**AC servo motor with absolute encoder, 130 mm flange**

**Who needs it**
- Builders of machine tools and robots, to drive one level feed axis. They need a motor and position sensor in one sealed unit.
- 20,000 a year. A middle-priced product: cost counts, but an axis that stops costs more.

**Performance**
- 11 N m held continuously at stall, 1.8 kW at 3,000 rpm, and 27 N m for seconds.
- At least 100,000 counts a turn. Position and turns are kept while the machine is off.
- Overheating of the winding is reported.
- No holding brake.

**Machine side**
- Pilot 110 h7; four M8 screws on a 145 mm circle, put in from the motor's side.
- The output is a 32-tooth wheel: module 1.5, 14.5° pressure angle, profile shift 0.2, teeth 24 to 36 mm ahead of the mounting face.
- Continuous load at the teeth: 690 N across the shaft and 200 N along it, either way. Bearings last 10,000 hours at full speed.

**Room and mass**
- Within a 145 mm square about the axis. Only the power and encoder connections may stand out, to 170 mm above the axis with their plugs fitted.
- At most 250 mm behind the mounting face and 65 mm ahead of it.
- At most 14 kg with wheel and plug.

**Electrical side**
- Three-phase servo amplifier, 200 V class, 40 A peak.
- Power cable with a four-pole size 18-10 plug; encoder cable with a ten-pole round plug.
- The control gives 5 V, a 6 V backup battery and one RS-485 pair.

**Environment and service**
- IP65, among oil and coolant, up to 40 °C.
- The encoder can be changed without disturbing winding or shaft bearings.

## Design

**What the numbers ask for**

1.8 kW at 3,000 rpm is 1,800 / 314 = 5.7 N m, so stall torque sets the magnets and copper, and full speed sets the voltage. The wheel's pitch radius is 24 mm. At 27 N m its teeth push with 27 / 0.024 = 1,125 N, or about 1,160 N along the pressure line. That is well over the continuous 690 N, so I size the bearings for 690 N and check the shaft at the peak.

**A body made of its own iron**

The usual layout puts a round stator in an aluminium housing. A 5 mm wall would take 10 mm off the stator and, with the same yoke and slots, shrink the 74 mm bore to 64. The same torque would then need a stack of 110 × (74/64)² = 147 mm, and the motor would end 259 mm behind its face, past the 250 allowed. So the stack itself is the body, clamped between two brackets by four M5 × 150 screws. Even at 5 kN a screw, friction holds 0.1 × 20,000 × 0.0635 = 127 N m against 27.

A square section would cover the mounting screws. I cut it to an octagon, 130 mm across the flats and 128 across the diagonals. An M8 washer reaches in to 64.5 mm from the axis and the body stops at 64.

**Torque and voltage**

The rotor is 72 mm across its magnets. Over 110 mm, 11 N m is 11 / (2π × 0.036² × 0.110) = 12 kPa of shear in the gap, reasonable without a fan. Twelve tooth coils and eight poles keep the end turns short. This pairing cogs 24 times a turn, every 15°, so the magnets stand in two rows 7.5° apart and the main ripple cancels.

Each phase has four coils of 19 turns in series. I estimate 186 V between lines at 3,000 rpm with cold magnets, which gives √3 × 186 / 314 = 1.03 N m an ampere. Stall takes 11 to 12 A and the peak about 28 A rms, inside the amplifier's 40 if that is rms too. As a crest, 28 × √2 = 39.6 A leaves no margin; the buyer has yet to say which. Two 1.06 mm wires give 1.76 mm² of copper. A phase has about 21 m of it, 0.29 Ω when hot, so stall makes 3 × 11.8² × 0.29 = 120 W. It leaves through the stack's own outer surface and the flange.

Each magnet weighs 38 g and pulls outward with 0.038 × 0.034 × 314² = 127 N at full speed. A 0.3 mm glass band carries a row at about 10 MPa and leaves 0.7 mm of running gap.

**Shaft end and bearings**

A cylindrical seat with a key needs play to assemble, and a reversing axis hammers that play. I use a 1:10 taper, 16 mm at its large end, with a Woodruff key and a nut: no play, and it comes apart. The key seat is the weakest place in torsion. Taking all 27 N m there, with a section modulus of about 530 mm³, gives 51 MPa. The 1,160 N acts 18 mm ahead of the 16 mm neck's shoulder and bends it with 21 N m, or 52 MPa. With 34 MPa of torsion at the neck and a notch factor of 2, that is 102 MPa of shear at the key seat and √(104² + 3 × 68²) = 157 MPa at the neck, under C45's fatigue limits of about 160 and 280.

The front bearing is a 6205, held both ways by shoulder and circlip on the shaft, lip and retainer in the bracket. The rear one is a 6204 that slides, so the shaft can grow, under a 90 N wave washer. Their centres are 147.5 mm apart and the teeth overhang by 47.5. The front bearing therefore carries 690 × 195 / 147.5 = 912 N across, 33 N more because the 200 N acts 24 mm off the axis, and up to 290 N along. That is an equivalent load of about 1,060 N, and (14,000 / 1,060)³ million turns is 12,800 hours. The rear one carries about 255 N.

With the rear bearing's seat in the rear bracket, that bracket would have to close over a magnetised rotor while the leads are threaded out. I give the bearing its own holder in a 76 mm bore. The stator is closed and wired first, and the 72.6 mm rotor slides in from behind.

**Reading the angle**

A code disc straight on the motor shaft would save two bearings. But one period at the track's 14.5 mm radius is 2π × 14.5 / 1,024 = 0.089 mm, so a shift of 10 µm in the rear bearing's sliding seat, which has 20 µm of play, would move the reading by 14 of its 128 steps. The encoder gets its own preloaded pair of 688 bearings and lifts off as a unit. 1,024 × 128 gives 131,072 counts. A moulded cross coupling drives it, with a sprung leaf on each tongue to take up the slot's play. The battery keeps the turns counted.

**Processes at 20,000 a year**

Dies and moulds pay. Brackets, holder and encoder housing are die-cast A380, machined mainly where something fits or seals. The front bracket's pilot, face, seal bore and bearing seat are turned in one chucking, so shaft and flange agree. Two spring pins centre each bracket on the stack. Sheets are stamped from 0.5 mm electrical steel; the stator stack is welded, the rotor sheets interlock. Shaft and wheel are turned from C45, hardened where they wear and ground where they fit. Stator and rotor sheets have separate dies, which wastes the stator's slug. Insulators, wiring ring and coupling are glass-filled PPS; cap and dust ring are flame-retardant PBT. Bearings, seals, magnets, connectors and screws are bought.

**Wires and water**

Three lanes on the wiring ring carry the jumpers, and its inner wall keeps power leads off the rotor. The leads have slack to draw a contact 15 mm out of the rear bracket. Three thermistors, one a phase, report through the encoder board. They do so only at 150 °C, and behind the slot liners lies the stack, which people can touch. Plain polyester liners bear about 130 °C, 20 too little, so mine are a class F laminate of aramid paper and polyester film, 0.5 mm thick, which costs more. A 68 mm shaft seal also covers the retainer screws. Sealant closes both ends of the stack, bonded seals the tie screws, O-rings the holder and cap, and a gasket the power receptacle.

**Putting it together**

The stator is wound, wired and varnished, then closed between its brackets. Rotor, circlip and shaft seal follow, then holder, coupling, encoder and cap, and last the key and wheel. To change an encoder, four cap screws and four encoder screws come out. The new one needs its pole angle stored.

**Against the brief**

- Torque and power: not shown yet, to be tested. Stall's 120 W, two thirds of it in one phase at worst, still needs a temperature sum at 40 °C. Full power needs about 189 of the 200 V, too close on an estimated voltage; if it measures high, turns must come off, and even one turn fewer a coil takes the peak past 40 A if that is a crest. A weak supply costs speed. The power connector is rated 23 A, so the 28 A peak must stay a matter of seconds.
- Load and life: met for fatigue at 12,800 hours; grease life in a hot motor is to be worked out from the bearing temperature, then tested. The 690 N is reached at 690 × 0.968 × 0.024 = 16 N m. Above that, up to 27 N m, the continuous load is exceeded for seconds; the front bearing then sees 1,570 N against 7.8 kN static.
- Wheel: met, teeth 24 to 36 mm ahead.
- Flange: met, pilot turned to 109.98 mm.
- Room: met. 131.3 mm across the tie-screw bosses, 222 mm behind, 58 mm ahead, 153 mm above the axis at the cable clamp.
- Mass: met on an estimate of 12.4 kg, to be weighed.
- Connectors: met. No brake is fitted.
- Counts, supply and overheating report: planned, but not shown until the encoder's circuit is drawn and tested.
- Encoder change: met.
- IP65 and 40 °C: to be tested.
- Cost: not costed; to be priced before release.

Two weak spots remain. The encoder's electronics sit at about 100 °C at rated power, so I specify the 125 °C grade for every chip. The chips aren't in the model yet, and its JST GH connectors, good for 85 °C, must give way to a hotter grade. And the coupling depends on its grease: I estimate that dry it would lose its preload in some 2,000 hours. The grease's life has to be proved first, or a metal bellows must take the coupling's place.

design.py (build123d, millimetres) builds the pieces and their assembly, and ends with product, the parts list, where each made piece names the folder of its shop programs. Its other words: bodies: what moves as one, the first standing still; joins: how the copies of a body hold; joints: a tree, each at 0 in the pose drawn; cables: drawn only; order: each copy with the way it comes from, and how far; show: about six seconds of the product at work; stands: false if it is held, hung or bolted down; mounted: what a wall, door or bench holds; part_of: the larger machine; in_place: wound, tied or threaded where it sits; carries: the load of its use; yearly: how many are made in a year; spec: the ratings, loads, sizes and flows of such a product; drives: what moves each axis; tolerances: datums, sizes and fits that matter, by piece. Part 1 of 3:

FILE: design.py
"""Permanent-magnet AC servo motor with absolute encoder: 130 mm flange, 1.8 kW, 11 N m, 3000 rpm."""

from functools import cache
from math import acos, cos, degrees, hypot, pi, radians, sin, sqrt, tan

from build123d import *


# The motor's own frame is seen from the rear: z runs back from the mounting face, y is up, and angles start at +x.

# Flange: IEC 60072 bolt circle 145, pilot 110 h7, for M8 bolts
FLANGE, FLANGE_D, FLANGE_T = 130, 164, 12  # across the sides, and across the round corners
PILOT_D, PILOT_H = 110, 5
PILOT_PLAY, PILOT_BAND = 0.02, 0.035  # it is turned to the middle of its h7 band
MOUNT_R, MOUNT_D, MOUNT_ANGLE = 72.5, 10, 45
MOUNT_SEAT_D, MOUNT_SEAT_Z = 16.75, FLANGE_T - 0.2  # spot faces for washers ISO 7089 M8
TIE_R, TIE_ANGLE, TIE_BOSS_D, TIE_BLEND = 63.5, 22.5, 14, 5
TIE_D, TIE_L, TIE_HOLE, TIE_CBORE, TIE_SEAT = 5, 150, 5.5, 9.2, 7.5
TIE_SEAL = (9, 6.8, 5.7, 1)  # bonded seal under each head: outside and bore of its steel ring, bore of its lip, thickness
SEAL_D, SEAL_OD, SEAL_W = 24, 68, 8
LIP_PRESS, SEAL_PRESS = 0.3, 0.15  # how far the shaft stretches the seal's lip, and the bore squeezes its rubber case

# Body
FRONT_L, STACK_L, REAR_L = 35, 110, 37  # the stack is piled to a gauge, within half a sheet, and not by count
DIAGONAL = 128  # across the relieved corners
STACK_END = FRONT_L + STACK_L
BODY_L = STACK_END + REAR_L
WALL, SIDE_WALL, WALL_DRAFT, CORNER_BOSS_D, PIN_BOSS_D = 4.5, 4, 1.5, 11, 7
BEAD_W, BEAD_H = 1.2, 1  # rebate for the sealant at each end of the stack
FLANGE_POCKET, FLANGE_POCKET_H = [(65.6, 5, 1.2), (71, 8.3, 3), (78.7, 8.3, 1.5), (65.6, 21.4, 1.5)], 7.5  # along a diagonal
PIN_D, PIN_L, PIN_R, PIN_ANGLE, PIN_HOLE_L, PIN_MOUTH = 3, 16, 61.6, 8, 8.5, 3.6  # they centre the brackets on the stator's bore
STOCK, DRAFT, CORE_DRAFT = 0.8, 1, 2  # die castings: machining stock, outer and inner draft
NOSE = 0.4  # radius in turned corners
RIBS, RIB_T, RIB_ANGLE = 6, 3.5, 30
BOSS_D = 9  # round M4 screws

# Bearings: bore, outside, width
FRONT_BEARING, FRONT_BEARING_Z = (25, 52, 15), 10  # 6205
REAR_BEARING, REAR_BEARING_Z = (20, 47, 14), 158  # 6204
SEAT_PLAY, JOURNAL_FIT, STUB_FIT = 0.02, 0.01, 0.005  # housing seats H7 (the encoder's G7, for its glue), journals k5
LIP_Z, LIP_BORE = FRONT_BEARING_Z + FRONT_BEARING[2], 45  # the lip behind the front bearing
RETAINER_D, RETAINER_T, RETAINER_PLAY, RETAINER_GAP = 65, 3, 0.2, 0.2  # the gap lets it clamp the bearing, not the hub
RETAINER_R, RETAINER_ANGLE, RETAINER_TAP_L, RETAINER_BOSS_D = 29.5, 90, 8.5, 7.5
WAVE_WASHER = (46.6, 39.2, 0.6, 2.2, 0.3)  # outside, bore, sheet, working height, and how far it presses

# Stator
SHEET = 0.5
SHEETS = round(STACK_L / SHEET)
TEETH, STATOR_BORE, TOOTH_W, SLOT_MOUTH = 12, 74, 10.5, 3.5
SHOE_X, SHOE_ANGLE, YOKE_X, SLOT_ROUND = 39.3, 35, 54, 0.8  # along a tooth
HALF_PITCH = 180 / TEETH
WELD_GROOVE = (3, 1)  # width and depth
LINER_T, LINER_PLAY, LINER_BEND, LINER_LIP = 0.5, 0.02, 0.5, 3
LINER_CUFF = 3  # how far the liner stands out of the stack at each end, for creepage
LINER_L, LINER_FACE = STACK_L + 2 * LINER_CUFF, LINER_PLAY + LINER_T
COIL_X, COIL_HALF = (40, YOKE_X - LINER_FACE), TOOTH_W / 2 + LINER_FACE  # the coil lies on its liners: its ends along a tooth, and half its opening
COIL_GAP = 3  # between neighbours, for the winding needle
WEDGE_W, WEDGE_STEM, WEDGE_END = 5.6, 2, 52
FOOT_H, FOOT_PLAY, SADDLE_H, SADDLE_ROUND, INSULATOR_WALL, CHEEK_H = LINER_CUFF + 0.2, 0.1, 4.5, 1.2, 1.3, 12.5
CHEEK_X, CHEEK_W = (38.3, 55.4), (14.4, 27.5)  # backs and widths of an insulator's inner and outer cheek
THERMISTOR, THERMISTOR_X, THERMISTOR_ANGLE = (3, 8, 1.6), 41.9, 180  # on three neighbouring coils, one of each phase

# Wiring ring, on the rear cheeks: a lane for each phase, and a wall that keeps the leads from the rotor
LEAD_D, LANES, LANE_W, LANE_H, LANE_WALL = 2.2, (52.3, 48.5, 44.7), 2.6, 3, 1.2
FIRST_COIL, WINDOW_ARC, GUTTER_ARC = 30, 32, 12  # degrees: where the leads come in, and the windows in lanes and gutter
GUARD_R, GUARD_T, GUARD_H, GUARD_NOTCH, GUARD_KEY = 38.5, 1.4, 14.5, (14, 6), (5.6, 3)  # notch and keys: width and height
LACING, LACING_ANGLE = (2, 0.4), 45  # width and thickness of the twine
WIRING_Z = STACK_END + CHEEK_H

# Rotor
POLES, SKEW, CORE_D, RIB_W, RIB_H = 8, 7.5, 62, 1.4, 1
MAGNET_L, MAGNET_T, MAGNET_EDGE, MAGNET_ARC, BOND = 54.5, 5, 1.7, 42, 0.05
ROTOR_D = CORE_D + 2 * MAGNET_T
INTERLOCK_D, INTERLOCK_H, INTERLOCK_R, INTERLOCK_FIT = 3, 0.25, 23, 0.02  # four pegs, each pressed into a pit of the next sheet
SHRINK_FIT = 0.04  # of packs and balance rings on the shaft
BAND_T = 0.3
RING_T, RING_L, RING_HUB, RING_RELIEF = 4, 8, 38, 0.5  # balance rings; the relief takes the last sheet's pegs
RING_HOLES, RING_HOLE_D, RING_HOLE_R = 12, 4, 28  # the balancing plugs differ from rotor to rotor and are left out
ROTOR_ANGLE = 144  # where the key points

# Shaft: taper 1:10 with M10 x 1.25 and a Woodruff key DIN 6888 5 x 6.5
TIP_Z, THREAD_D, THREAD_PITCH, RELIEF_D, RELIEF_W = -58, 10, 1.25, 8.2, 2.65
TAPER_D, TAPER_Z, TAPER_L, TAPER = 16, -17, 28, 0.1
LAND_Z, COLLAR_D, CORE_SEAT_D, STEP_D, TAIL_D, TAIL_Z = -12, 33, 30, 26, 18, 175
COLLAR_END = FRONT_L - RING_L
CORE_SEAT_END = STACK_END + RING_L + 0.5
UNDERCUT = (1.5, 0.3)  # width and depth, at ground shoulders
CENTRE_HOLE = (2.5, 5, 5)  # DIN 332 A: pilot, mouth, depth
KEY_W, KEY_H, KEY_D, KEY_FLOOR = 5, 6.5, 16, 2.8
KEY_Z = TAPER_Z - TAPER_L / 2
KEYWAY_W, KEYWAY_FLOOR = 4, 13.2  # for the rotor sheets
ROTOR_BORE, TAB_W, TAB_Y = CORE_SEAT_D - SHRINK_FIT, KEYWAY_W - 0.05, KEYWAY_FLOOR + 0.3
SHAFT_CLIP = (23.9, 1.3, 1.2, 4.4, 3, 2, 4, 4.2)  # DIN 471 25: groove, its width, ring, lug, back, plier hole, lug width, gap

# Toothed wheel and nut
WHEEL_Z, WHEEL_L, WHEEL_HUB = -46, 28, 40
WHEEL_TEETH, MODULE, PRESSURE_ANGLE, SHIFT, BACKLASH, TEETH_FROM, TOOTH_CHAMFER = 32, 1.5, 14.5, 0.2, 0.06, 10, 1
TEETH_W, WHEEL_KEYWAY = 12, 10
LOCK_WASHER, LOCK_WASHER_ANGLE = (18.1, 10.2, 2.2), 73  # DIN 127 B: outside, bore, thickness
NUT_AF, NUT_H, NUT_CROWN, NUT_ANGLE = 16, 8.4, 14.4, 78

# Bearing holder
SPIGOT_D, SPIGOT_L, SPIGOT_PLAY = 76, 8, 0.03
HOLDER_D, HOLDER_T, HOLDER_RIM_D, HOLDER_RIM_H, HOLDER_BORE = 112, 6, 76.4, 2, 62
HOLDER_RING = (72, 2, 2.65, 1.55)  # O-ring's bore and cord, groove's width and depth
HOLDER_POCKET = (47, 11, 22, 2)  # radius, width, arc and depth
HOLDER_FLOOR = REAR_BEARING_Z + REAR_BEARING[2] + WAVE_WASHER[3] - BODY_L
HOLDER_NOSE = REAR_BEARING_Z - 0.5 - BODY_L
COVER_R, HOLDER_SCREW_ANGLE, CAP_SCREW_ANGLE = 50.5, 67.5, 22.5
HOLDER_TAP_L, TIE_TAP_L = 9.5, 13
EARTH_R, EARTH_ANGLE, EARTH_Z, EARTH_SEAT_D, EARTH_TAP_L, EARTH_LUG_ANGLE = 50, 225, 23.5, 10, 8.5, 125
EARTH_WASHER = (7.6, 4.1, 0.9)  # DIN 127 B

# Encoder
ENCODER_Z = BODY_L + HOLDER_T + HOLDER_RIM_H
ENCODER_D, ENCODER_T, ENCODER_HUB = 75, 4, 22
ENCODER_PILOT_H = 6  # it enters before the coupling's tongue does
ENCODER_R, ENCODER_ANGLE, ENCODER_TAP_L = 34, 45, 7.5
ENCODER_SINK = 1.5  # plain mouth of each thread: no screw bites while the encoder stands on the tongue
LEAD_R, LEAD_HOLE, LEAD_NOTCH = 31.5, 6.6, 3.8  # the hole lets the thermistors' plug through
SLEEVE_D, SLEEVE_BORE, SLEEVE_L = 7.1, 2.2, 3.5  # slit, and put round the leads once they are through
ENCODER_BEARING, ENCODER_BEARING_Z, ENCODER_SPAN = (8, 16, 5), -11, 9  # two 688
ENCODER_WAVE = (15.6, 12.8, 0.2, 0.9, 0.2)  # sprung between the outer rings; sizes as for the motor's wave washer
SPACER = (15.9, 13, ENCODER_SPAN - ENCODER_BEARING[2] - ENCODER_WAVE[3])  # outside, bore, length
ENCODER_CLIP = (7.6, 0.9, 0.8, 3.2, 1.5, 1.2, 2.4, 1.8)  # DIN 471 8
SHIM = (10, 8.1, 0.5)  # outside, bore, thickness: keeps the circlip's lugs off the outer ring
COUPLING_D, COUPLING_T, COUPLING_GAP = 12, 1.5, 0.5
RECESS_D, RECESS_H, RECESS_MOUTH = COUPLING_D + 0.4, 5.5, 1.2  # in the shaft's tail; it centres the coupling
SLOT_W, SLOT_L, SLOT_H, SLOT_LEAD = 3.5, 11, 5, 0.4
TONGUE_L, TONGUE_RIB, TONGUE_SLIT, LEAF_T, LEAF_PRESS = 7, 1.6, 1, 0.8, 0.08  # each tongue is a stiff rib and a leaf that presses it on its flank
COUPLING_Z = TAIL_Z - RECESS_H + COUPLING_GAP
STUB_Z = COUPLING_Z + COUPLING_T + COUPLING_GAP - ENCODER_Z
DISC_D, DISC_BORE, DISC_T, DISC_Z, DISC_SEAT_D, TRACK_R = 33, 10, 1, 6.2, 16, 14.5  # it runs 0.5 over the detector
DISC_PLAY = 0.2  # room to centre the disc by its track before the glue sets
DUST_RING_D, DUST_RING_H, DUST_WALL, POST_R, POST_D = 60, 11, 1.5, 26, 6
EMITTER, EMITTER_STAND = (4.7, 5.4, 5.2), 0.8  # TO-46: can, flange and height with its lens; how far it stands off the board
BRIDGE_W, BRIDGE_Z, EMITTER_HOLE, EMITTER_BOSS_D = 15, 9.6, 4.8, 8  # round the emitter
DETECTOR_T, DETECTOR_SCREWS = 0.8, [(-9, -17), (9, -17)]
DETECTOR_OUTLINE = [(-12, -9.5, 1), (-12, -24, 1), (-6, -27, 1), (6, -27, 1), (12, -24, 1), (12, -9.5, 1)]
DETECTOR_POCKET, DETECTOR_AIR, DETECTOR_BOSS_D = (27, -9.2, -25.2), 0.6, 5  # width and both ends; it keeps the housing off the board's copper
BOARD_T, HEADER_Y, HEADER_PITCH, HEADER_PIN_W, LED_PITCH = 1.6, -22.5, 1.27, 0.4, 2.54
HEADER_H, CONTACT_W, CONTACT_H = 9.2, 0.8, 4.3  # the header's pins, and the socket's contacts over them
HEADER_COLUMNS = 7
HEADER_PINS = [((column - HEADER_COLUMNS // 2) * HEADER_PITCH, (row - 0.5) * HEADER_PITCH) for column in range(HEADER_COLUMNS) for row in range(2)]
SOCKET_PITCH, SIGNAL_SOCKET_X, THERMISTOR_SOCKET_X = 1.25, -20, 19  # JST GH, mouths toward +x
DUST_RING_Z = ENCODER_Z + ENCODER_T
BOARD_Z = DUST_RING_Z + DUST_RING_H

# Cap
CAP_Z = BODY_L + HOLDER_T
CAP_AF, CAP_H, CAP_WALL, CAP_FLANGE_D, CAP_FLANGE_T, CAP_EAR_D = 83, 34, 3, 93, 4, 10.5
CAP_RING, CAP_WASHER = (85, 2, 2.7, 1.5), (9, 4.3, 0.8)
SIGNAL_Z, SIGNAL_THREAD, SIGNAL_FLAT, SIGNAL_PLAY = 21.7, 12, 5.4, 0.15  # encoder receptacle
SIGNAL_RING = (13, 1, 1.35, 0.75)
SIGNAL_PINS = [(2.2 * (k - (n - 1) / 2), y) for n, y in ((4, 0), (3, -2), (3, 2)) for k in range(n)]

# Power connector: MIL-DTL-5015 shell size 18, insert 18-10, sealed, with crimp contacts
PAD_W, PAD_Y, PAD_HOLE, PAD_TAP_L = 38, 76, 27, 7
POWER_Z = REAR_L / 2
POWER_FLANGE, POWER_FLANGE_T, POWER_SCREWS, POWER_PINS, POWER_THREAD = 34.9, 3.2, 27, 7.9, 28.6
POWER_NOSE, POWER_TAIL = 22.2, 7
GASKET_W, GASKET_R, GASKET_T, GASKET_FITTED = 36.6, 4, 1, 0.8
PLUG_NUT_D, ELBOW_NUT_Z, ELBOW_NUT_H = 34, 35.2, 10.3
ELBOW_D, ELBOW_BEND, ELBOW_Z, ELBOW_L, ELBOW_ANGLE = 22, 12, 61.5, 22, 16
CLAMP_D, CLAMP_L, CLAMP_ROLL = 30, 14, 33
BUSHING, BUSHING_Z = (16, 11, 26), 10  # the rubber that the clamp closes round the cable
PLUG_GASKET = (27.6, 24)  # on the receptacle's nose
LABEL, LABEL_Z = (40, 70, 0.3, 2), 100

CLEARANCE = {2: 2.2, 2.5: 2.7, 3: 3.4, 4: 4.5}
PITCH = {2: 0.4, 2.5: 0.45, 3: 0.5, 4: 0.7, 5: 0.8}
AXIS_Z = TIE_R * cos(radians(TIE_ANGLE)) + TIE_BOSS_D / 2
UP = (Align.CENTER, Align.CENTER, Align.MIN)
DOWN = (Align.CENTER, Align.CENTER, Align.MAX)
FROM_BELOW = (180, 0, 0)


# ---------------------------------------------------------------- sketches and features

def polar(r, angle):
    return r * cos(radians(angle)), r * sin(radians(angle))


def circle_of(r, count, first=0):
    return [polar(r, first + 360 * k / count) for k in range(count)]


def square_of(side):
    return circle_of(side / sqrt(2), 4, 45)


def turned_by(corners, angle):
    c, s = polar(1, angle)
    return [(x * c - y * s, x * s + y * c, *rest) for x, y, *rest in corners]


def mirrored(corners):
    """Half an outline, and its image in the x axis."""
    return [*corners, *[(x, -y, *rest) for x, y, *rest in corners[::-1] if abs(y) > 1e-6]]


def lean(height, angle=DRAFT):
    return height * tan(radians(angle))


def outline(corners, plane=Plane.XY):
    """A face through corners (x, y) or (x, y, radius)."""
    if sum(a[0] * b[1] - a[1] * b[0] for a, b in zip(corners, [*corners[1:], corners[0]])) < 0:
        corners = corners[::-1]
    with BuildSketch(plane) as face:
        Polygon(*[corner[:2] for corner in corners], align=None)
        for x, y, *radius in corners:
            if radius:
                fillet(face.vertices().sort_by_distance((x, y, 0))[0], radius[0])
    return face.sketch


def section(corners):
    """Half a section (r, z), to revolve about z."""
    return outline(corners, Plane.XZ)


def octagon(across, diagonal, *radius):
    half = across / 2
    flat = diagonal / sqrt(2) - half
    return [p for k in range(4) for p in turned_by([(half, -flat, *radius), (half, flat, *radius)], 90 * k)]


def drilled(d, depth):
    """A blind hole down from z = 0, with the drill's point."""
    with BuildPart() as hole:
        revolve(section([(0, 0), (d / 2, 0), (d / 2, -depth), (0, -depth - lean(d / 2, 31))]), Axis.Z)
    return hole.part


def cored(d, depth, draft=CORE_DRAFT):
    """What a tapered pin of the die leaves, down from z = 0."""
    with BuildPart() as hole:
        Cone(d / 2 - lean(depth, draft), d / 2, depth, align=DOWN)
    return hole.part


def tap_drill(d, depth):
    """Diameter and depth of the hole under a blind thread."""
    return d - PITCH[d], depth + 2 * PITCH[d]


def tapped(d, depth):
    with BuildPart() as hole:
        add(drilled(*tap_drill(d, depth)))
        Cylinder(d / 2, depth, align=DOWN)
    return hole.part


def pin_hole():
    """Reamed for a spring pin, with a lead-in."""
    with BuildPart() as hole:
        add(drilled(PIN_D, PIN_HOLE_L))
        Cone(0, PIN_MOUTH / 2, PIN_MOUTH / 2, align=DOWN)
    return hole.part


def face_groove(ring, z):
    """Section of the groove for an O-ring, in a face at z that looks along +z."""
    bore, _, width, depth = ring
    return section([(bore / 2, z), (bore / 2, z - depth), (bore / 2 + width, z - depth), (bore / 2 + width, z)])


def grooved(d, start, width):
    """Section of an outside groove down to diameter d."""
    return section([(d / 2, start), (d, start), (d, start + width), (d / 2, start + width)])


# ---------------------------------------------------------------- castings

SEAL_FLOOR = SEAL_W - PILOT_H
FRONT_SEAT_R = (FRONT_BEARING[1] + SEAT_PLAY) / 2
RETAINER_FLOOR, RETAINER_SEAT_R = FRONT_BEARING_Z + RETAINER_GAP, (RETAINER_D + RETAINER_PLAY) / 2
FRONT_HUB_Z = LIP_Z + WALL - STOCK
PILOT_R = (PILOT_D - PILOT_PLAY) / 2
PILOT_CONTOUR = [(PILOT_R - 0.5, -PILOT_H), (PILOT_R, 0.5 - PILOT_H), (PILOT_R, 0, NOSE)]
FRONT_BORE_CONTOUR = [(SEAL_OD / 2 + 0.4, -PILOT_H), (SEAL_OD / 2, 1 - PILOT_H), (SEAL_OD / 2, SEAL_FLOOR, NOSE),  # seal, retainer, bearing and lip
                      (RETAINER_SEAT_R + 0.2, SEAL_FLOOR), (RETAINER_SEAT_R, SEAL_FLOOR + 0.4), (RETAINER_SEAT_R, RETAINER_FLOOR, 0.2),
                      (FRONT_SEAT_R + 0.4, RETAINER_FLOOR), (FRONT_SEAT_R, RETAINER_FLOOR + 0.8), (FRONT_SEAT_R, LIP_Z, NOSE),
                      (LIP_BORE / 2, LIP_Z), (LIP_BORE / 2, FRONT_HUB_Z + 0.5)]


def bracket_room(plane, wider=0):
    """The inside of a bracket at the stack: the octagon, less a boss at each tie screw and pin."""
    with BuildSketch(plane) as room:
        add(outline(octagon(FLANGE - 2 * (SIDE_WALL - wider), DIAGONAL - 2 * (SIDE_WALL - wider))))
        with PolarLocations(TIE_R, 4, TIE_ANGLE):
            Circle(CORNER_BOSS_D / 2 - wider, mode=Mode.SUBTRACT)
        with PolarLocations(PIN_R, 2, PIN_ANGLE):
            Circle(PIN_BOSS_D / 2 - wider, mode=Mode.SUBTRACT)
        fillet(room.vertices(), 3)
    return room.sketch.face()


@cache
def front_bracket_casting():
    top, hub, front = FRONT_L + STOCK, FRONT_HUB_Z, -PILOT_H - STOCK
    seal, seat, pilot = SEAL_OD / 2 - STOCK, FRONT_SEAT_R - STOCK, PILOT_D / 2 + STOCK
    relief, plate, dish, floor = DIAGONAL / 2, WALL - STOCK, front + WALL, SEAL_FLOOR - STOCK
    recess, step, lip = RETAINER_SEAT_R - STOCK, RETAINER_FLOOR - STOCK, LIP_BORE / 2 - STOCK
    with BuildPart() as ribs:
        with BuildSketch(Plane.XY.offset(dish)):
            with PolarLocations(RETAINER_R - 2, RIBS, RIB_ANGLE):
                Rectangle(pilot - RETAINER_R, RIB_T, align=(Align.MIN, Align.CENTER))
        extrude(amount=hub, taper=CORE_DRAFT)
        revolve(section([(0, dish), (pilot - 2, dish), (pilot - 2, dish + 0.5), (seal + 3, hub - 7), (0, hub - 7)]), Axis.Z, mode=Mode.INTERSECT)
    with BuildPart() as room:
        extrude(-bracket_room(Plane.XY.offset(top)), amount=top - plate, taper=WALL_DRAFT)
        fillet(room.edges().group_by(Axis.Z)[0], 1.5)
        revolve(section([(0, plate + 1), (pilot - WALL + 0.5, plate + 1), (pilot - WALL, dish, 1.5), (0, dish)]), Axis.Z)
        revolve(section([(0, dish - 1), (seal + 2 * WALL, dish - 1), (seal + 2 * WALL, dish), (seal + WALL + 0.4, dish, 1), (seal + WALL - 0.4, step + WALL, 2),
                         (seat + WALL + 1, step + WALL + 0.5, 1.5), (seat + WALL + 0.4, hub), (0, hub)]), Axis.Z, mode=Mode.SUBTRACT)
        add(ribs.part, mode=Mode.SUBTRACT)
        fillet(room.edges(Select.NEW), 0.6)
        with Locations((0, 0, SEAL_FLOOR)):
            with PolarLocations(RETAINER_R, 3, RETAINER_ANGLE):
                Cone(RETAINER_BOSS_D / 2 + lean(hub - SEAL_FLOOR, CORE_DRAFT), RETAINER_BOSS_D / 2, hub - SEAL_FLOOR, align=UP, mode=Mode.SUBTRACT)
        extrude(-bracket_room(Plane.XY.offset(top), BEAD_W), amount=STOCK + BEAD_H)
    with BuildPart() as casting:
        with BuildSketch(Plane.XY.offset(-STOCK)) as square:
            Rectangle(FLANGE, FLANGE)
            Circle(FLANGE_D / 2, mode=Mode.INTERSECT)
        extrude(amount=top + STOCK, taper=DRAFT)
        with BuildSketch(Plane.XY.offset(-STOCK)) as flange:  # it swells at each tie screw
            add(square.sketch_local)
            with PolarLocations(TIE_R, 4, TIE_ANGLE):
                Circle(TIE_BOSS_D / 2)
            fillet([v for v in flange.vertices() if hypot(v.X, v.Y) < MOUNT_R], TIE_BLEND)
        extrude(amount=FLANGE_T + STOCK, taper=DRAFT)
        for k in range(4):  # room for the mounting bolts, and a pocket on each side of their seats
            corners = [(relief, FLANGE_T, 1.5), (FLANGE, FLANGE_T), (FLANGE, top), (relief - lean(top - FLANGE_T), top)]
            extrude(outline(corners, Plane.XZ.rotated((0, 0, MOUNT_ANGLE + 90 * k))), amount=FLANGE / 2, both=True, mode=Mode.SUBTRACT)
            for side in (1, -1):
                pocket = turned_by([(x, side * y, r) for x, y, r in FLANGE_POCKET], MOUNT_ANGLE + 90 * k)
                with BuildPart(mode=Mode.SUBTRACT) as core:
                    extrude(-outline(pocket, Plane.XY.offset(FLANGE_T)).face(), amount=FLANGE_POCKET_H, taper=1.5 * CORE_DRAFT)
                    fillet(core.edges().group_by(Axis.Z)[0], 0.6)
        revolve(section([(0, front), (pilot - lean(PILOT_H, CORE_DRAFT), front), (pilot, -STOCK, STOCK), (pilot + 2, -STOCK), (pilot + 2, 0), (0, 0)]), Axis.Z)
        add(room.part, mode=Mode.SUBTRACT)
        revolve(section([(0, front), (seal + lean(SEAL_W, 3), front), (seal, floor, 0.8), (recess + 0.15, floor), (recess - 0.15, step, 1), (seat + 0.3, step),
                         (seat - 0.3, LIP_Z - STOCK, 1), (lip, LIP_Z - STOCK), (lip + 0.2, hub), (0, hub)]), Axis.Z, mode=Mode.SUBTRACT)
        with Locations(Pos(0, 0, -STOCK)):  # the holes are cored, and drilled to size
            with PolarLocations(MOUNT_R, 4, MOUNT_ANGLE):
                add(cored(MOUNT_D - 0.5, FLANGE_T + STOCK), rotation=FROM_BELOW, mode=Mode.SUBTRACT)
            with PolarLocations(TIE_R, 4, TIE_ANGLE):
                add(cored(TIE_CBORE - 1, TIE_SEAT), rotation=FROM_BELOW, mode=Mode.SUBTRACT)
                add(cored(TIE_HOLE - 0.3, FRONT_L / 2 + STOCK), rotation=FROM_BELOW, mode=Mode.SUBTRACT)
        with Locations((0, 0, top)):
            with PolarLocations(TIE_R, 4, TIE_ANGLE):
                add(cored(TIE_HOLE - 0.3, FRONT_L / 2 + STOCK), mode=Mode.SUBTRACT)
        with Locations((0, 0, step)):
            with PolarLocations(RETAINER_R, 3, RETAINER_ANGLE):
                add(cored(tap_drill(3, 0)[0] + 2 * lean(STOCK, CORE_DRAFT), RETAINER_TAP_L / 2), rotation=FROM_BELOW, mode=Mode.SUBTRACT)
    return casting.part


def make_front_bracket():
    with BuildPart() as bracket:
        add(front_bracket_casting())
        split(bisect_by=Plane.XY.offset(FRONT_L), keep=Keep.BOTTOM)
        revolve(section([(0, -2 * PILOT_H), (FLANGE, -2 * PILOT_H), (FLANGE, 0), *PILOT_CONTOUR[::-1], *FRONT_BORE_CONTOUR, (0, FRONT_BORE_CONTOUR[-1][1])]),
                Axis.Z, mode=Mode.SUBTRACT)
        with Locations((0, 0, MOUNT_SEAT_Z)):
            with PolarLocations(MOUNT_R, 4, MOUNT_ANGLE):
                Hole(MOUNT_D / 2)
                Cylinder(MOUNT_SEAT_D / 2, FRONT_L, align=UP, mode=Mode.SUBTRACT)
        with PolarLocations(TIE_R, 4, TIE_ANGLE):
            Hole(TIE_HOLE / 2)
            Cylinder(TIE_CBORE / 2, TIE_SEAT, align=UP, mode=Mode.SUBTRACT)
        with Locations((0, 0, RETAINER_FLOOR)):
            with PolarLocations(RETAINER_R, 3, RETAINER_ANGLE):
                add(tapped(3, RETAINER_TAP_L), rotation=FROM_BELOW, mode=Mode.SUBTRACT)
        with Locations((0, 0, FRONT_L)):
            with PolarLocations(PIN_R, 2, PIN_ANGLE):
                add(pin_hole(), mode=Mode.SUBTRACT)
    return bracket.part


SPIGOT_BORE_CONTOUR = [(SPIGOT_D / 2 + lean(1.5, 30), REAR_L), (SPIGOT_D / 2, REAR_L - 1.5), (SPIGOT_D / 2, REAR_L - SPIGOT_L - 1)]
PAD_FACE = Plane((0, PAD_Y, POWER_Z), x_dir=(1, 0, 0), z_dir=(0, 1, 0))
PAD_TOP, PAD_CORE_Y = PAD_Y + STOCK + lean(REAR_L) / 2, 57  # as cast, and how far down its opening is cored


def pad_cores():
    """What the die's slide forms: the opening under the power receptacle, and a lead for each screw."""
    with BuildPart() as cores:
        with Locations(PAD_FACE.offset(2).location):
            add(cored(PAD_HOLE + 2 * lean(2, CORE_DRAFT), PAD_Y - PAD_CORE_Y + 2))
            with Locations(*square_of(POWER_SCREWS)):
                add(cored(tap_drill(3, 0)[0] + 2 * lean(2, CORE_DRAFT), PAD_TAP_L + 1.6))
    return cores.part


@cache
def rear_bracket_casting():
    top, wall, hub = REAR_L + STOCK, REAR_L + STOCK - WALL, REAR_L - SPIGOT_L - 1
    seat, pad, root = SPIGOT_D / 2 - STOCK, PAD_TOP, FLANGE / 2 - SIDE_WALL
    with BuildPart() as room:
        extrude(bracket_room(Plane.XY.offset(-STOCK)), amount=wall + STOCK, taper=WALL_DRAFT)
        fillet(room.edges().group_by(Axis.Z)[-1], 1.5)
        revolve(section([(0, hub), (seat + WALL, hub), (seat + WALL + 0.4, wall, 1.5), (seat + 2 * WALL, wall), (seat + 2 * WALL, top), (0, top)]), Axis.Z, mode=Mode.SUBTRACT)
        for r, angle in [(EARTH_R, EARTH_ANGLE), *[(COVER_R, HOLDER_SCREW_ANGLE + 90 * k) for k in range(4)]]:
            with BuildSketch(Plane((0, 0, REAR_L), x_dir=polar(1, angle), z_dir=(0, 0, -1))):  # each boss runs out into the wall
                with Locations((r + BOSS_D, 0)):
                    SlotCenterToCenter(2 * BOSS_D, BOSS_D)
            extrude(amount=REAR_L - EARTH_Z + STOCK, taper=CORE_DRAFT, mode=Mode.SUBTRACT)
            fillet(room.edges(Select.NEW), 0.8)
        extrude(bracket_room(Plane.XY.offset(-STOCK), BEAD_W), amount=STOCK + BEAD_H)
    with BuildPart() as casting:
        extrude(outline(octagon(FLANGE, DIAGONAL), Plane.XY.offset(-STOCK)), amount=top + STOCK, taper=DRAFT)
        half = PAD_W / 2 + lean(REAR_L)
        extrude(outline([(-half, root), (half, root), (half, pad), (-half, pad)], Plane.XY.offset(-STOCK)), amount=top + STOCK, taper=DRAFT)
        fillet([e for e in casting.edges() if e.length > REAR_L and abs(e.center().Z - REAR_L / 2) < 1 and abs(e.center().X) < PAD_W / 2 + 1 and root < e.center().Y < FLANGE / 2], 2)
        add(room.part, mode=Mode.SUBTRACT)
        revolve(section([(0, hub), (seat + 0.3, hub), (seat - 0.3, top), (0, top)]), Axis.Z, mode=Mode.SUBTRACT)
        add(pad_cores(), mode=Mode.SUBTRACT)
        with PolarLocations(TIE_R, 4, TIE_ANGLE):  # the bosses are cored from both ends
            with Locations((0, 0, top)):
                add(cored(TIE_D + 0.5, top - TIE_TAP_L - 5), mode=Mode.SUBTRACT)
            with Locations((0, 0, -STOCK)):
                add(cored(TIE_D - 1, TIE_TAP_L - 1), rotation=FROM_BELOW, mode=Mode.SUBTRACT)
        with Locations((0, 0, top)):
            with PolarLocations(COVER_R, 4, HOLDER_SCREW_ANGLE):
                add(cored(tap_drill(4, 0)[0] - 0.2, HOLDER_TAP_L - 0.5), mode=Mode.SUBTRACT)
        with Locations((*polar(EARTH_R, EARTH_ANGLE), EARTH_Z - STOCK)):
            add(cored(tap_drill(4, 0)[0] - 0.2, EARTH_TAP_L), rotation=FROM_BELOW, mode=Mode.SUBTRACT)
    return casting.part


def make_rear_bracket():
    with BuildPart() as bracket:
        add(rear_bracket_casting())
        split(bisect_by=Plane.XY, keep=Keep.TOP)
        split(bisect_by=Plane.XY.offset(REAR_L), keep=Keep.BOTTOM)
        split(bisect_by=PAD_FACE, keep=Keep.BOTTOM)
        revolve(section([(0, REAR_L), *SPIGOT_BORE_CONTOUR, (0, SPIGOT_BORE_CONTOUR[-1][1])]), Axis.Z, mode=Mode.SUBTRACT)
        with PolarLocations(TIE_R, 4, TIE_ANGLE):
            add(tapped(TIE_D, TIE_TAP_L), rotation=FROM_BELOW, mode=Mode.SUBTRACT)
        with PolarLocations(PIN_R, 2, PIN_ANGLE):
            add(pin_hole(), rotation=FROM_BELOW, mode=Mode.SUBTRACT)
        with Locations((*polar(EARTH_R, EARTH_ANGLE), EARTH_Z)):
            Cylinder(EARTH_SEAT_D / 2, 2 * STOCK, align=DOWN, mode=Mode.SUBTRACT)  # bare seat for the earth terminal
            add(tapped(4, EARTH_TAP_L), rotation=FROM_BELOW, mode=Mode.SUBTRACT)
        with Locations((0, 0, REAR_L)):
            with PolarLocations(COVER_R, 4, HOLDER_SCREW_ANGLE):
                add(tapped(4, HOLDER_TAP_L), mode=Mode.SUBTRACT)
        with Locations(PAD_FACE.location):
            with Locations(*square_of(POWER_SCREWS)):
                add(tapped(3, PAD_TAP_L), mode=Mode.SUBTRACT)
    return bracket.part


HOLDER_TOP = HOLDER_T + HOLDER_RIM_H
REAR_SEAT_R, SPIGOT_R = (REAR_BEARING[1] + SEAT_PLAY) / 2, (SPIGOT_D - SPIGOT_PLAY) / 2
REAR_SEAT_CONTOUR = [(REAR_SEAT_R + 0.5, HOLDER_NOSE), (REAR_SEAT_R, HOLDER_NOSE + 1), (REAR_SEAT_R, HOLDER_FLOOR, NOSE)]
SPIGOT_CONTOUR = [(SPIGOT_R - 0.4, -SPIGOT_L), (SPIGOT_R, 1 - SPIGOT_L), (SPIGOT_R, 0, NOSE)]
RIM_CONTOUR = [(HOLDER_RIM_D / 2 - 0.5, HOLDER_TOP), (HOLDER_RIM_D / 2, HOLDER_TOP - 0.5), (HOLDER_RIM_D / 2, HOLDER_T, NOSE)]
RECESS_CONTOUR = [(HOLDER_BORE / 2 + 0.3, HOLDER_TOP), (HOLDER_BORE / 2, HOLDER_TOP - 0.3), (HOLDER_BORE / 2, HOLDER_TOP - ENCODER_PILOT_H - 1, NOSE)]
EDGE_CONTOUR = [(HOLDER_D / 2 - 0.5, HOLDER_T), (HOLDER_D / 2, HOLDER_T - 0.5)]
HOLDER_RING_Z = -2 * HOLDER_RING[2]


def lead_core():
    """The die's pin for the thermistors' leads and plug."""
    depth = HOLDER_TOP + SPIGOT_L + 2
    with BuildPart() as core:
        with Locations((*polar(LEAD_R, THERMISTOR_ANGLE), HOLDER_TOP + STOCK)):
            add(cored(LEAD_HOLE + 2 * lean(depth), depth + STOCK, DRAFT))
    return core.part


@cache
def bearing_holder_casting():
    top, nose, floor, edge = HOLDER_TOP + STOCK, HOLDER_NOSE - STOCK, HOLDER_FLOOR - STOCK, HOLDER_D / 2 + STOCK
    seat, spigot, rim = REAR_SEAT_R - STOCK, SPIGOT_R + STOCK, HOLDER_RIM_D / 2 + STOCK
    lands = circle_of(ENCODER_R, 4, ENCODER_ANGLE)
    with BuildPart() as casting:
        revolve(section([(10, floor), (seat - 0.3, floor, 1), (seat + 0.3, nose), (seat + WALL, nose), (seat + WALL + 0.6, -SPIGOT_L, 1.5),
                         (spigot - 0.3, -SPIGOT_L), (spigot, -STOCK, 1), (edge, -STOCK), (edge - 0.3, HOLDER_T + STOCK),
                         (rim, HOLDER_T + STOCK, STOCK), (rim - 0.2, top), (10.9, top)]), Axis.Z)
        with BuildSketch(Plane.XY.offset(top), mode=Mode.PRIVATE) as recess:  # lands at the encoder's screws centre it
            Circle(rim - WALL)
            with Locations(*lands):
                Circle(ENCODER_R - HOLDER_BORE / 2 + STOCK, mode=Mode.SUBTRACT)
            fillet(recess.vertices(), 2.5)
        extrude(-recess.sketch.face(), amount=top - floor - WALL, taper=3, mode=Mode.SUBTRACT)
        fillet(casting.faces().filter_by(Plane.XY).sort_by_distance((HOLDER_BORE / 4, 0, floor + WALL))[0].outer_wire().edges(), 1.2)
        r, wide, span, deep = HOLDER_POCKET
        with BuildPart(mode=Mode.SUBTRACT) as pockets:  # between the screws
            with BuildSketch(Plane.XY.offset(-STOCK)):
                with BuildLine(mode=Mode.PRIVATE) as middle:
                    CenterArc((0, 0), r, -span / 2, span)
                with PolarLocations(0, 8):
                    SlotArc(middle.wire(), wide)
            extrude(amount=deep + STOCK, taper=5)
            fillet(pockets.edges().group_by(Axis.Z)[-1], 1)
        with Locations(*[(x, y, top) for x, y in lands]):
            add(cored(tap_drill(3, 0)[0] + 2 * lean(STOCK, CORE_DRAFT), ENCODER_TAP_L + 0.5), mode=Mode.SUBTRACT)
        add(lead_core(), mode=Mode.SUBTRACT)
    return casting.part


def make_bearing_holder():
    with BuildPart() as holder:
        add(bearing_holder_casting())
        revolve(section([(0, HOLDER_NOSE - 2), (HOLDER_D, HOLDER_NOSE - 2), (HOLDER_D, 0), *SPIGOT_CONTOUR[::-1], (HOLDER_BORE / 2, -SPIGOT_L),
                         (HOLDER_BORE / 2, HOLDER_NOSE), *REAR_SEAT_CONTOUR, (0, HOLDER_FLOOR)]), Axis.Z, mode=Mode.SUBTRACT)
        revolve(section([(0, HOLDER_TOP + 2), (HOLDER_D, HOLDER_TOP + 2), (HOLDER_D, 0), (HOLDER_D / 2, 0), *EDGE_CONTOUR[::-1], *RIM_CONTOUR[::-1], *RECESS_CONTOUR,
                         (0, RECESS_CONTOUR[-1][1])]), Axis.Z, mode=Mode.SUBTRACT)
        revolve(grooved(SPIGOT_D - 2 * HOLDER_RING[3], HOLDER_RING_Z, HOLDER_RING[2]), Axis.Z, mode=Mode.SUBTRACT)
        revolve(face_groove(CAP_RING, HOLDER_T), Axis.Z, mode=Mode.SUBTRACT)
        with PolarLocations(COVER_R, 4, HOLDER_SCREW_ANGLE):
            Hole(CLEARANCE[4] / 2)
        with PolarLocations(COVER_R, 4, CAP_SCREW_ANGLE):
            Hole(4 / 2)  # M4
        with Locations((0, 0, HOLDER_TOP)):
            with PolarLocations(ENCODER_R, 4, ENCODER_ANGLE):
                add(tapped(3, ENCODER_TAP_L), mode=Mode.SUBTRACT)
                Cylinder(CLEARANCE[3] / 2, ENCODER_SINK, align=DOWN, mode=Mode.SUBTRACT)
    return holder.part


def make_bearing_retainer():
    with BuildPart() as retainer:
        with BuildSketch():
            Circle(RETAINER_D / 2)
            Circle(LIP_BORE / 2, mode=Mode.SUBTRACT)
        extrude(amount=RETAINER_T)
        with PolarLocations(RETAINER_R, 3, RETAINER_ANGLE):
            Hole(CLEARANCE[3] / 2)
    return retainer.part


# ---------------------------------------------------------------- stator

def slot_wall(inset=0):
    """Root of the shoe, root of the tooth and middle of the slot's floor, in a tooth's frame, inset into the slot."""
    side, floor = TOOTH_W / 2 + inset, YOKE_X - inset
    return [(SHOE_X + lean(inset, 45 - SHOE_ANGLE / 2), side), (floor, side), (floor, lean(floor, HALF_PITCH))]


def along_shoe(start, length):
    return start[0] - length * sin(radians(SHOE_ANGLE)), start[1] + length * cos(radians(SHOE_ANGLE))


def slot_outline():
    """One slot, symmetric about x, open into the bore."""
    shoe, root, floor = slot_wall()
    off_middle = -turned_by([shoe], -HALF_PITCH)[0][1]
    tip = along_shoe(shoe, (off_middle - SLOT_MOUTH / 2) / cos(radians(SHOE_ANGLE - HALF_PITCH)))
    corners = turned_by([(*tip, 0.3), (*shoe, SLOT_ROUND), (*root, SLOT_ROUND), (*floor, SLOT_ROUND)], -HALF_PITCH)
    return mirrored([(STATOR_BORE / 2 - 2, -SLOT_MOUTH / 2, 0.5), *corners])


def stator_outline():
    """The octagon, with a groove for a weld in each main flat."""
    (width, depth), x, corners = WELD_GROOVE, FLANGE / 2, octagon(FLANGE, DIAGONAL, 1)
    side = [corners[0], (x, -width / 2, 0.4), (x - depth, -width / 4, 0.4), (x - depth, width / 4, 0.4), (x, width / 2, 0.4), corners[1]]
    return [p for k in range(4) for p in turned_by(side, 90 * k)]


def make_stator_lamination():
    with BuildPart() as lamination:
        with BuildSketch():
            add(outline(stator_outline()))
            Circle(STATOR_BORE / 2, mode=Mode.SUBTRACT)
            with PolarLocations(0, TEETH, HALF_PITCH):
                add(outline(slot_outline()), mode=Mode.SUBTRACT)
            with PolarLocations(TIE_R, 4, TIE_ANGLE):
                Circle(TIE_HOLE / 2, mode=Mode.SUBTRACT)
            with PolarLocations(PIN_R, 2, PIN_ANGLE):
                Circle(PIN_D / 2, mode=Mode.SUBTRACT)
        extrude(amount=SHEET)
    return lamination.part


def liner_path():
    """The middle of the liner's wall, round a slot that is symmetric about x."""
    wall = slot_wall(LINER_PLAY + LINER_T / 2)
    return mirrored(turned_by([along_shoe(wall[0], LINER_LIP), *wall], -HALF_PITCH))


def make_slot_liner():
    with BuildPart() as liner:
        with BuildSketch():
            with BuildLine() as path:
                FilletPolyline(*liner_path(), radius=LINER_BEND + LINER_T / 2)
            trace(path.line, line_width=LINER_T)
        extrude(amount=LINER_L, dir=(0, 0, 1))
    return liner.part


def wedge_outline():
    """The head lies on the lips of the liner and under both coils, and the stem stands between the coils."""
    def across(start, end, y):
        (x0, y0), (x1, y1) = turned_by([start, end], -HALF_PITCH)
        return x0 + (x1 - x0) * (y - y0) / (y1 - y0), y

    shoe, under = slot_wall(LINER_FACE + LINER_PLAY)[0], COIL_X[0] - LINER_PLAY
    lip, coil = (shoe, along_shoe(shoe, 1)), ((under, 0), (under, 1))
    return mirrored([across(*lip, -WEDGE_STEM / 2), across(*lip, -WEDGE_W / 2), across(*coil, -WEDGE_W / 2), across(*coil, -WEDGE_STEM / 2), (WEDGE_END, -WEDGE_STEM / 2)])


def make_slot_wedge():
    with BuildPart() as wedge:
        extrude(outline(wedge_outline()), amount=LINER_L)
    return wedge.part


def make_tooth_insulator():  # its foot stands between the cuffs of two liners, and its saddle and cheeks cover their ends
    (inner, outer), (front, back) = COIL_X, CHEEK_X
    shoe, root, floor = slot_wall(-FOOT_PLAY)
    wing = along_shoe(shoe, (shoe[0] - front) / sin(radians(SHOE_ANGLE)))
    with BuildPart() as insulator:
        foot = mirrored([(*wing, 0.3), (*shoe, 1), (*root, 1), (floor[0], CHEEK_W[1] / 2), (back, CHEEK_W[1] / 2)])
        extrude(-outline(foot, Plane.XY.offset(FOOT_H)).face(), amount=FOOT_H, taper=DRAFT)
        with BuildSketch():
            with Locations(((inner + root[0]) / 2, 0)):
                RectangleRounded(root[0] - inner, 2 * (root[1] - INSULATOR_WALL), 1)
        extrude(amount=FOOT_H, taper=DRAFT, mode=Mode.SUBTRACT)
        saddle = mirrored([(FOOT_H, COIL_HALF), (SADDLE_H, COIL_HALF, SADDLE_ROUND)])
        extrude(outline([(y, z, *radius) for z, y, *radius in saddle], Plane.YZ.offset(inner)), amount=outer - inner)
        for near, far, width in ((front, inner, CHEEK_W[0]), (outer, back, CHEEK_W[1])):  # the cheeks lean away from the coil above the saddle
            thin, half = lean(CHEEK_H - SADDLE_H), width / 2
            profile = [(near, FOOT_H), (far, FOOT_H), (far, SADDLE_H), (far - thin, CHEEK_H), (near + thin, CHEEK_H), (near, SADDLE_H)]
            with BuildPart():
                extrude(outline(profile, Plane.XZ), amount=half, both=True)
                extrude(outline([(-half, FOOT_H), (half, FOOT_H), (half - thin - 0.1, CHEEK_H, 1.5), (thin + 0.1 - half, CHEEK_H, 1.5)], Plane.YZ), amount=FLANGE, mode=Mode.INTERSECT)
    return insulator.part


def coil_build(x):
    """Thickness of the winding at x along the tooth: half the slot, less the needle's way."""
    return lean(x, HALF_PITCH) - COIL_GAP / 2 - COIL_HALF


def coil_top(x):
    return STACK_END + SADDLE_H + coil_build(x)


def make_coil():  # 19 turns of two wires, which fill 57 % of it with their enamel, as one solid
    with BuildPart() as coil:
        for x in COIL_X:
            with BuildSketch(Plane.YZ.offset(x)):
                with Locations((0, STACK_L / 2)):
                    RectangleRounded(2 * (COIL_HALF + coil_build(x)), STACK_L + 2 * (SADDLE_H + coil_build(x)), SADDLE_ROUND + coil_build(x))
        loft(ruled=True)
        with BuildSketch(Plane.YZ):
            with Locations((0, STACK_L / 2)):
                RectangleRounded(2 * COIL_HALF, STACK_L + 2 * SADDLE_H, SADDLE_ROUND)
        extrude(amount=FLANGE, mode=Mode.SUBTRACT)
        fillet(coil.faces().sort_by(Axis.X)[-1].inner_wires()[0].edges(), LINER_BEND + 0.1)
    return coil.part


def coil_angle(phase, k):
    """The k-th coil of a phase, counted clockwise from its lead."""
    return FIRST_COIL - 2 * HALF_PITCH * (phase + 3 * k)


def arc_slot(r, width, span):
    """A round-ended slot about +x, span degrees long over its ends."""
    span -= degrees(width / r)
    with BuildSketch() as slot:
        with BuildLine(mode=Mode.PRIVATE) as middle:
            CenterArc((0, 0), r, -span / 2, span)
        SlotArc(middle.wire(), width)
    return slot.sketch


LANE_TOP, LANES_OUT, LANES_IN = LANE_WALL + LANE_H, LANES[0] + LANE_W / 2 + LANE_WALL, LANES[-1] - LANE_W / 2 - LANE_WALL
GUTTER_R, GUTTER_W = (GUARD_R + GUARD_T + LANES_IN) / 2, LANES_IN - GUARD_R - GUARD_T
THERMISTOR_ANGLES = [THERMISTOR_ANGLE + 2 * HALF_PITCH * k for k in (-1, 0, 1)]

def make_wiring_ring():
    thin, (key_w, key_h), (notch_w, notch_h) = lean(GUARD_H, 0.6), GUARD_KEY, GUARD_NOTCH
    with BuildPart() as ring:
        revolve(section([(GUARD_R, 0), (LANES_OUT, 0), (LANES_OUT, LANE_TOP), (LANES_IN, LANE_TOP), (LANES_IN, LANE_WALL), (GUARD_R + GUARD_T, LANE_WALL),
                         (GUARD_R + GUARD_T - thin, GUARD_H), (GUARD_R + thin, GUARD_H)]), Axis.Z)
        with BuildSketch(Plane.XZ):
            with Locations(*[(r, LANE_TOP) for r in LANES]):
                RectangleRounded(LANE_W, 2 * LANE_H, 0.6)
        revolve(axis=Axis.Z, mode=Mode.SUBTRACT)
        with BuildSketch():  # a window over each coil, in the lane of its phase, and windows for the lacing and the thermistors' leads
            for phase, r in enumerate(LANES):
                with PolarLocations(0, TEETH // 3, coil_angle(phase, 0)):
                    add(arc_slot(r, LANE_W - 0.2, WINDOW_ARC))
            with Locations(*[Rot(0, 0, angle) for angle in (*range(LACING_ANGLE, 360, 90), *THERMISTOR_ANGLES[::2])]):
                add(arc_slot(GUTTER_R, GUTTER_W - 0.2, GUTTER_ARC))
        extrude(amount=LANE_TOP, mode=Mode.SUBTRACT)
        with BuildSketch(Plane.YZ.rotated((0, 0, THERMISTOR_ANGLE))):
            with Locations((0, GUARD_H)):
                Trapezoid(notch_w, 2 * notch_h, 95)
        extrude(amount=GUTTER_R, mode=Mode.SUBTRACT)
        with BuildSketch():  # keys between the inner cheeks
            with PolarLocations(GUARD_R + GUARD_T / 2, 4, HALF_PITCH):
                Rectangle(GUARD_T - 0.2, key_w)
        extrude(amount=-key_h)
    return ring.part


def make_lacing():  # round the lanes of the wiring ring; without its knot
    width, thick = LACING
    inner, outer = LANES_IN - 0.15, LANES_OUT + 0.01
    with BuildPart() as lacing:
        with BuildSketch(Plane.XZ):
            with Locations(((inner + outer) / 2, LANE_TOP / 2)):
                RectangleRounded(outer - inner + 2 * thick, LANE_TOP + 2 * thick, thick)
                Rectangle(outer - inner, LANE_TOP, mode=Mode.SUBTRACT)
        extrude(amount=width / 2, both=True)
    return lacing.part


def make_thermistor():
    with BuildPart() as thermistor:
        Box(*THERMISTOR, align=UP)
        fillet(thermistor.edges().group_by(Axis.Z)[-1], 0.4)
    return thermistor.part


# ---------------------------------------------------------------- rotor

def taper_r(z):
    return (TAPER_D + (z - TAPER_Z) * TAPER) / 2


FRONT_JOURNAL_D, REAR_JOURNAL_D = FRONT_BEARING[0] + JOURNAL_FIT, REAR_BEARING[0] + JOURNAL_FIT
THREAD_END, JOURNAL_Z, JOURNAL_END = TAPER_Z - TAPER_L, FRONT_BEARING_Z - 3, REAR_BEARING_Z + REAR_BEARING[2]
SHAFT_GROOVES = [(RELIEF_D, THREAD_END - RELIEF_W, RELIEF_W), (SHAFT_CLIP[0], FRONT_BEARING_Z - SHAFT_CLIP[1], SHAFT_CLIP[1]),
                 (FRONT_BEARING[0] - 2 * UNDERCUT[1], LIP_Z - UNDERCUT[0], UNDERCUT[0]),
                 (CORE_SEAT_D - 2 * UNDERCUT[1], COLLAR_END, UNDERCUT[0]), (REAR_BEARING[0] - 2 * UNDERCUT[1], REAR_BEARING_Z, UNDERCUT[0])]


def shaft_contours(stock=0):
    """The shaft from each end up to its collar, with stock on what is ground."""
    land, front, seat, rear = (d / 2 + stock for d in (SEAL_D, FRONT_JOURNAL_D, CORE_SEAT_D, REAR_JOURNAL_D))
    nose = [(RELIEF_D / 2, TIP_Z), (THREAD_D / 2, TIP_Z + (THREAD_D - RELIEF_D) / 2), (THREAD_D / 2, THREAD_END),
            (taper_r(THREAD_END) + stock, THREAD_END), (TAPER_D / 2, TAPER_Z - 2 * stock / TAPER), (TAPER_D / 2, LAND_Z, 2),
            (SEAL_D / 2 - 1, LAND_Z), (land, LAND_Z + 2.5), (land, JOURNAL_Z - 1.5), (front, JOURNAL_Z), (front, LIP_Z),
            (COLLAR_D / 2 - 0.3, LIP_Z), (COLLAR_D / 2, LIP_Z + 0.3)]
    tail = [(TAIL_D / 2 - 0.5, TAIL_Z), (TAIL_D / 2, TAIL_Z - 0.5), (TAIL_D / 2, JOURNAL_END + 2), (rear, JOURNAL_END), (rear, REAR_BEARING_Z),
            (STEP_D / 2, REAR_BEARING_Z), (STEP_D / 2, CORE_SEAT_END + 1.5, NOSE), (CORE_SEAT_D / 2 - 0.5, CORE_SEAT_END + 1.5), (seat, CORE_SEAT_END),
            (seat, COLLAR_END), (COLLAR_D / 2 - 0.3, COLLAR_END), (COLLAR_D / 2, COLLAR_END - 0.3)]
    return nose, tail


def make_shaft():
    nose, tail = shaft_contours()
    pilot, mouth, depth = CENTRE_HOLE
    with BuildPart() as shaft:
        revolve(section([(0, TIP_Z), *nose, *tail[::-1], (0, TAIL_Z)]), Axis.Z)
        for groove in SHAFT_GROOVES:
            revolve(grooved(*groove), Axis.Z, mode=Mode.SUBTRACT)
        with Locations(Pos(0, 0, TIP_Z) * Rot(*FROM_BELOW)):
            add(drilled(pilot, depth), mode=Mode.SUBTRACT)
            Cone(0, mouth / 2, lean(mouth / 2, 60), align=DOWN, mode=Mode.SUBTRACT)
        with Locations((KEY_FLOOR + KEY_D / 2, 0, KEY_Z)):
            Cylinder(KEY_D / 2, KEY_W, rotation=(90, 0, 0), mode=Mode.SUBTRACT)  # Woodruff seat
        with BuildSketch(Plane.ZX.offset(KEYWAY_FLOOR)):
            with Locations(((FRONT_L + REAR_BEARING_Z) / 2, 0)):
                SlotCenterToCenter(REAR_BEARING_Z - FRONT_L, KEYWAY_W)
        extrude(amount=KEYWAY_W, mode=Mode.SUBTRACT)
        floor = TAIL_Z - RECESS_H
        revolve(section([(0, TAIL_Z), (RECESS_D / 2 + lean(RECESS_MOUTH, 30), TAIL_Z), (RECESS_D / 2, TAIL_Z - RECESS_MOUTH), (RECESS_D / 2, floor), (0, floor)]),
                Axis.Z, mode=Mode.SUBTRACT)  # its mouth takes the grinder's centre
        with BuildSketch(Plane.XY.offset(floor)):  # drives the encoder
            SlotOverall(SLOT_L, SLOT_W)
        extrude(amount=-SLOT_H, mode=Mode.SUBTRACT)
        chamfer(shaft.edges(Select.LAST).group_by(Axis.Z)[-1], SLOT_LEAD)
    return shaft.part


POLE_ANGLE = 90 + SKEW / 2  # off the tab by half the skew, so that a sheet turned over gives the second row


def make_rotor_lamination():  # a motor works punches it from the stator sheet's slug, here it has a die of its own
    with BuildPart() as lamination:
        with BuildSketch():
            Circle(CORE_D / 2)
            with PolarLocations(CORE_D / 2, POLES, POLE_ANGLE + 180 / POLES):
                RectangleRounded(2 * RIB_H, RIB_W, 0.3)  # spaces the magnets
            Circle(ROTOR_BORE / 2, mode=Mode.SUBTRACT)
            with Locations((0, TAB_Y)):
                RectangleRounded(TAB_W, KEYWAY_W, 0.3, align=(Align.CENTER, Align.MIN))  # tab in the shaft's keyway
        extrude(amount=SHEET)
        with PolarLocations(INTERLOCK_R, 4, 45):
            Cylinder((INTERLOCK_D + INTERLOCK_FIT) / 2, SHEET + INTERLOCK_H, align=UP)
            Cylinder(INTERLOCK_D / 2, INTERLOCK_H, align=UP, mode=Mode.SUBTRACT)
    return lamination.part


def make_magnet():
    inner, edge, half = CORE_D / 2 + BOND, CORE_D / 2 + MAGNET_EDGE, MAGNET_ARC / 2
    with BuildPart() as magnet:
        with BuildSketch():
            with BuildLine():
                ThreePointArc(polar(inner, half), (inner, 0), polar(inner, -half))
                Line(polar(inner, -half), polar(edge, -half))
                ThreePointArc(polar(edge, -half), (ROTOR_D / 2, 0), polar(edge, half))
                Line(polar(edge, half), polar(inner, half))
            make_face()
        extrude(amount=MAGNET_L, dir=(0, 0, 1))
    return magnet.part


def make_magnet_band():
    with BuildPart() as band:
        Cylinder(ROTOR_D / 2 + BAND_T, STACK_L + RING_T, align=UP)
        Hole(ROTOR_D / 2)
    return band.part


RING_CONTOUR = [(RING_HUB / 2 - 0.5, RING_L), (RING_HUB / 2, RING_L - 0.5), (RING_HUB / 2, RING_T, 1), (ROTOR_D / 2 - 0.4, RING_T), (ROTOR_D / 2 - BOND, RING_T - 0.4), (ROTOR_D / 2 - BOND, 0)]
RING_RELIEF_R = INTERLOCK_R + INTERLOCK_D / 2 + 0.5
RING_BORE_CONTOUR = [(ROTOR_BORE / 2 + 0.4, RING_L), (ROTOR_BORE / 2, RING_L - 0.4), (ROTOR_BORE / 2, RING_RELIEF + 0.4), (ROTOR_BORE / 2 + 0.4, RING_RELIEF),
                     (RING_RELIEF_R, RING_RELIEF), (RING_RELIEF_R + RING_RELIEF, 0)]


def make_balance_ring():
    with BuildPart() as ring:
        revolve(section([*RING_CONTOUR, *RING_BORE_CONTOUR[::-1]]), Axis.Z)
        with PolarLocations(RING_HOLE_R, RING_HOLES):
            Hole(RING_HOLE_D / 2)
    return ring.part


TIP_R, TEETH_TO = MODULE * (WHEEL_TEETH + 2) / 2, TEETH_FROM + TEETH_W
WHEEL_FRONT = [(WHEEL_HUB / 2 - 0.5, 0), (WHEEL_HUB / 2, 0.5), (WHEEL_HUB / 2, TEETH_FROM, 0.8), (TIP_R - TOOTH_CHAMFER, TEETH_FROM), (TIP_R, TEETH_FROM + TOOTH_CHAMFER)]
WHEEL_BACK = [(WHEEL_HUB / 2 - 0.5, WHEEL_L), (WHEEL_HUB / 2, WHEEL_L - 0.5), (WHEEL_HUB / 2, TEETH_TO, 0.8), (TIP_R - TOOTH_CHAMFER, TEETH_TO), (TIP_R, TEETH_TO - TOOTH_CHAMFER)]
WHEEL_BORE = [(taper_r(WHEEL_Z + WHEEL_L) + 0.5, WHEEL_L), (taper_r(WHEEL_Z + WHEEL_L - 0.5), WHEEL_L - 0.5), (taper_r(WHEEL_Z), 0)]


def tooth_gap():
    """The space between two involute teeth, symmetric about x."""
    pitch = MODULE * WHEEL_TEETH / 2
    base, root = pitch * cos(radians(PRESSURE_ANGLE)), pitch + (SHIFT - 1.25) * MODULE
    involute = lambda r: tan(acos(base / r)) - acos(base / r)
    half = lambda r: degrees((pi * MODULE / 2 - lean(2 * SHIFT * MODULE, PRESSURE_ANGLE) + BACKLASH) / (2 * pitch) + involute(r) - involute(pitch))
    radii = [base + (TIP_R + 0.2 - base) * k / 5 for k in range(6)]
    foot = lean(root, half(base))
    with BuildSketch() as gap:
        with BuildLine():
            flanks = [Spline(*[polar(r, side * half(r)) for r in radii]) for side in (1, -1)]
            FilletPolyline(flanks[0] @ 0, (root, foot), (root, -foot), flanks[1] @ 0, radius=0.3 * MODULE)
            Line(flanks[0] @ 1, flanks[1] @ 1)
        make_face()
    return gap.sketch


def make_toothed_wheel():
    with BuildPart() as wheel:
        revolve(section([*WHEEL_FRONT, *WHEEL_BACK[::-1], *WHEEL_BORE]), Axis.Z)
        with BuildSketch():
            with PolarLocations(0, WHEEL_TEETH):
                add(tooth_gap())
            Rectangle(WHEEL_KEYWAY, KEY_W, align=(Align.MIN, Align.CENTER))
        extrude(amount=WHEEL_L, dir=(0, 0, 1), mode=Mode.SUBTRACT)
    return wheel.part


# ---------------------------------------------------------------- encoder and cap

ENCODER_SEAT_R, ENCODER_PILOT_R = (ENCODER_BEARING[1] + SEAT_PLAY) / 2, (HOLDER_BORE - SPIGOT_PLAY) / 2
ENCODER_LIP_Z = ENCODER_BEARING_Z + ENCODER_SPAN + ENCODER_BEARING[2]
ENCODER_SEAT_CONTOUR = [(ENCODER_SEAT_R + 0.3, ENCODER_BEARING_Z), (ENCODER_SEAT_R, ENCODER_BEARING_Z + 0.3), (ENCODER_SEAT_R, ENCODER_LIP_Z, 0.2)]
ENCODER_PILOT_CONTOUR = [(ENCODER_PILOT_R - 0.3, -ENCODER_PILOT_H), (ENCODER_PILOT_R, 0.3 - ENCODER_PILOT_H), (ENCODER_PILOT_R, 0, NOSE)]
ENCODER_CAST_T = ENCODER_T + 1.5 * STOCK  # the gate lies in this stock


def detector_pocket():
    """Air under the detector board, which lies on a boss at each screw and on its outer edge."""
    width, near, far = DETECTOR_POCKET
    with BuildPart() as pocket:
        with BuildSketch(Plane.XY.offset(ENCODER_T - DETECTOR_AIR)):
            with Locations((0, (near + far) / 2)):
                RectangleRounded(width, near - far, 2)
            with Locations(*DETECTOR_SCREWS):
                Circle(DETECTOR_BOSS_D / 2, mode=Mode.SUBTRACT)
        extrude(amount=ENCODER_CAST_T - ENCODER_T + DETECTOR_AIR, taper=-2 * CORE_DRAFT)
    return pocket.part
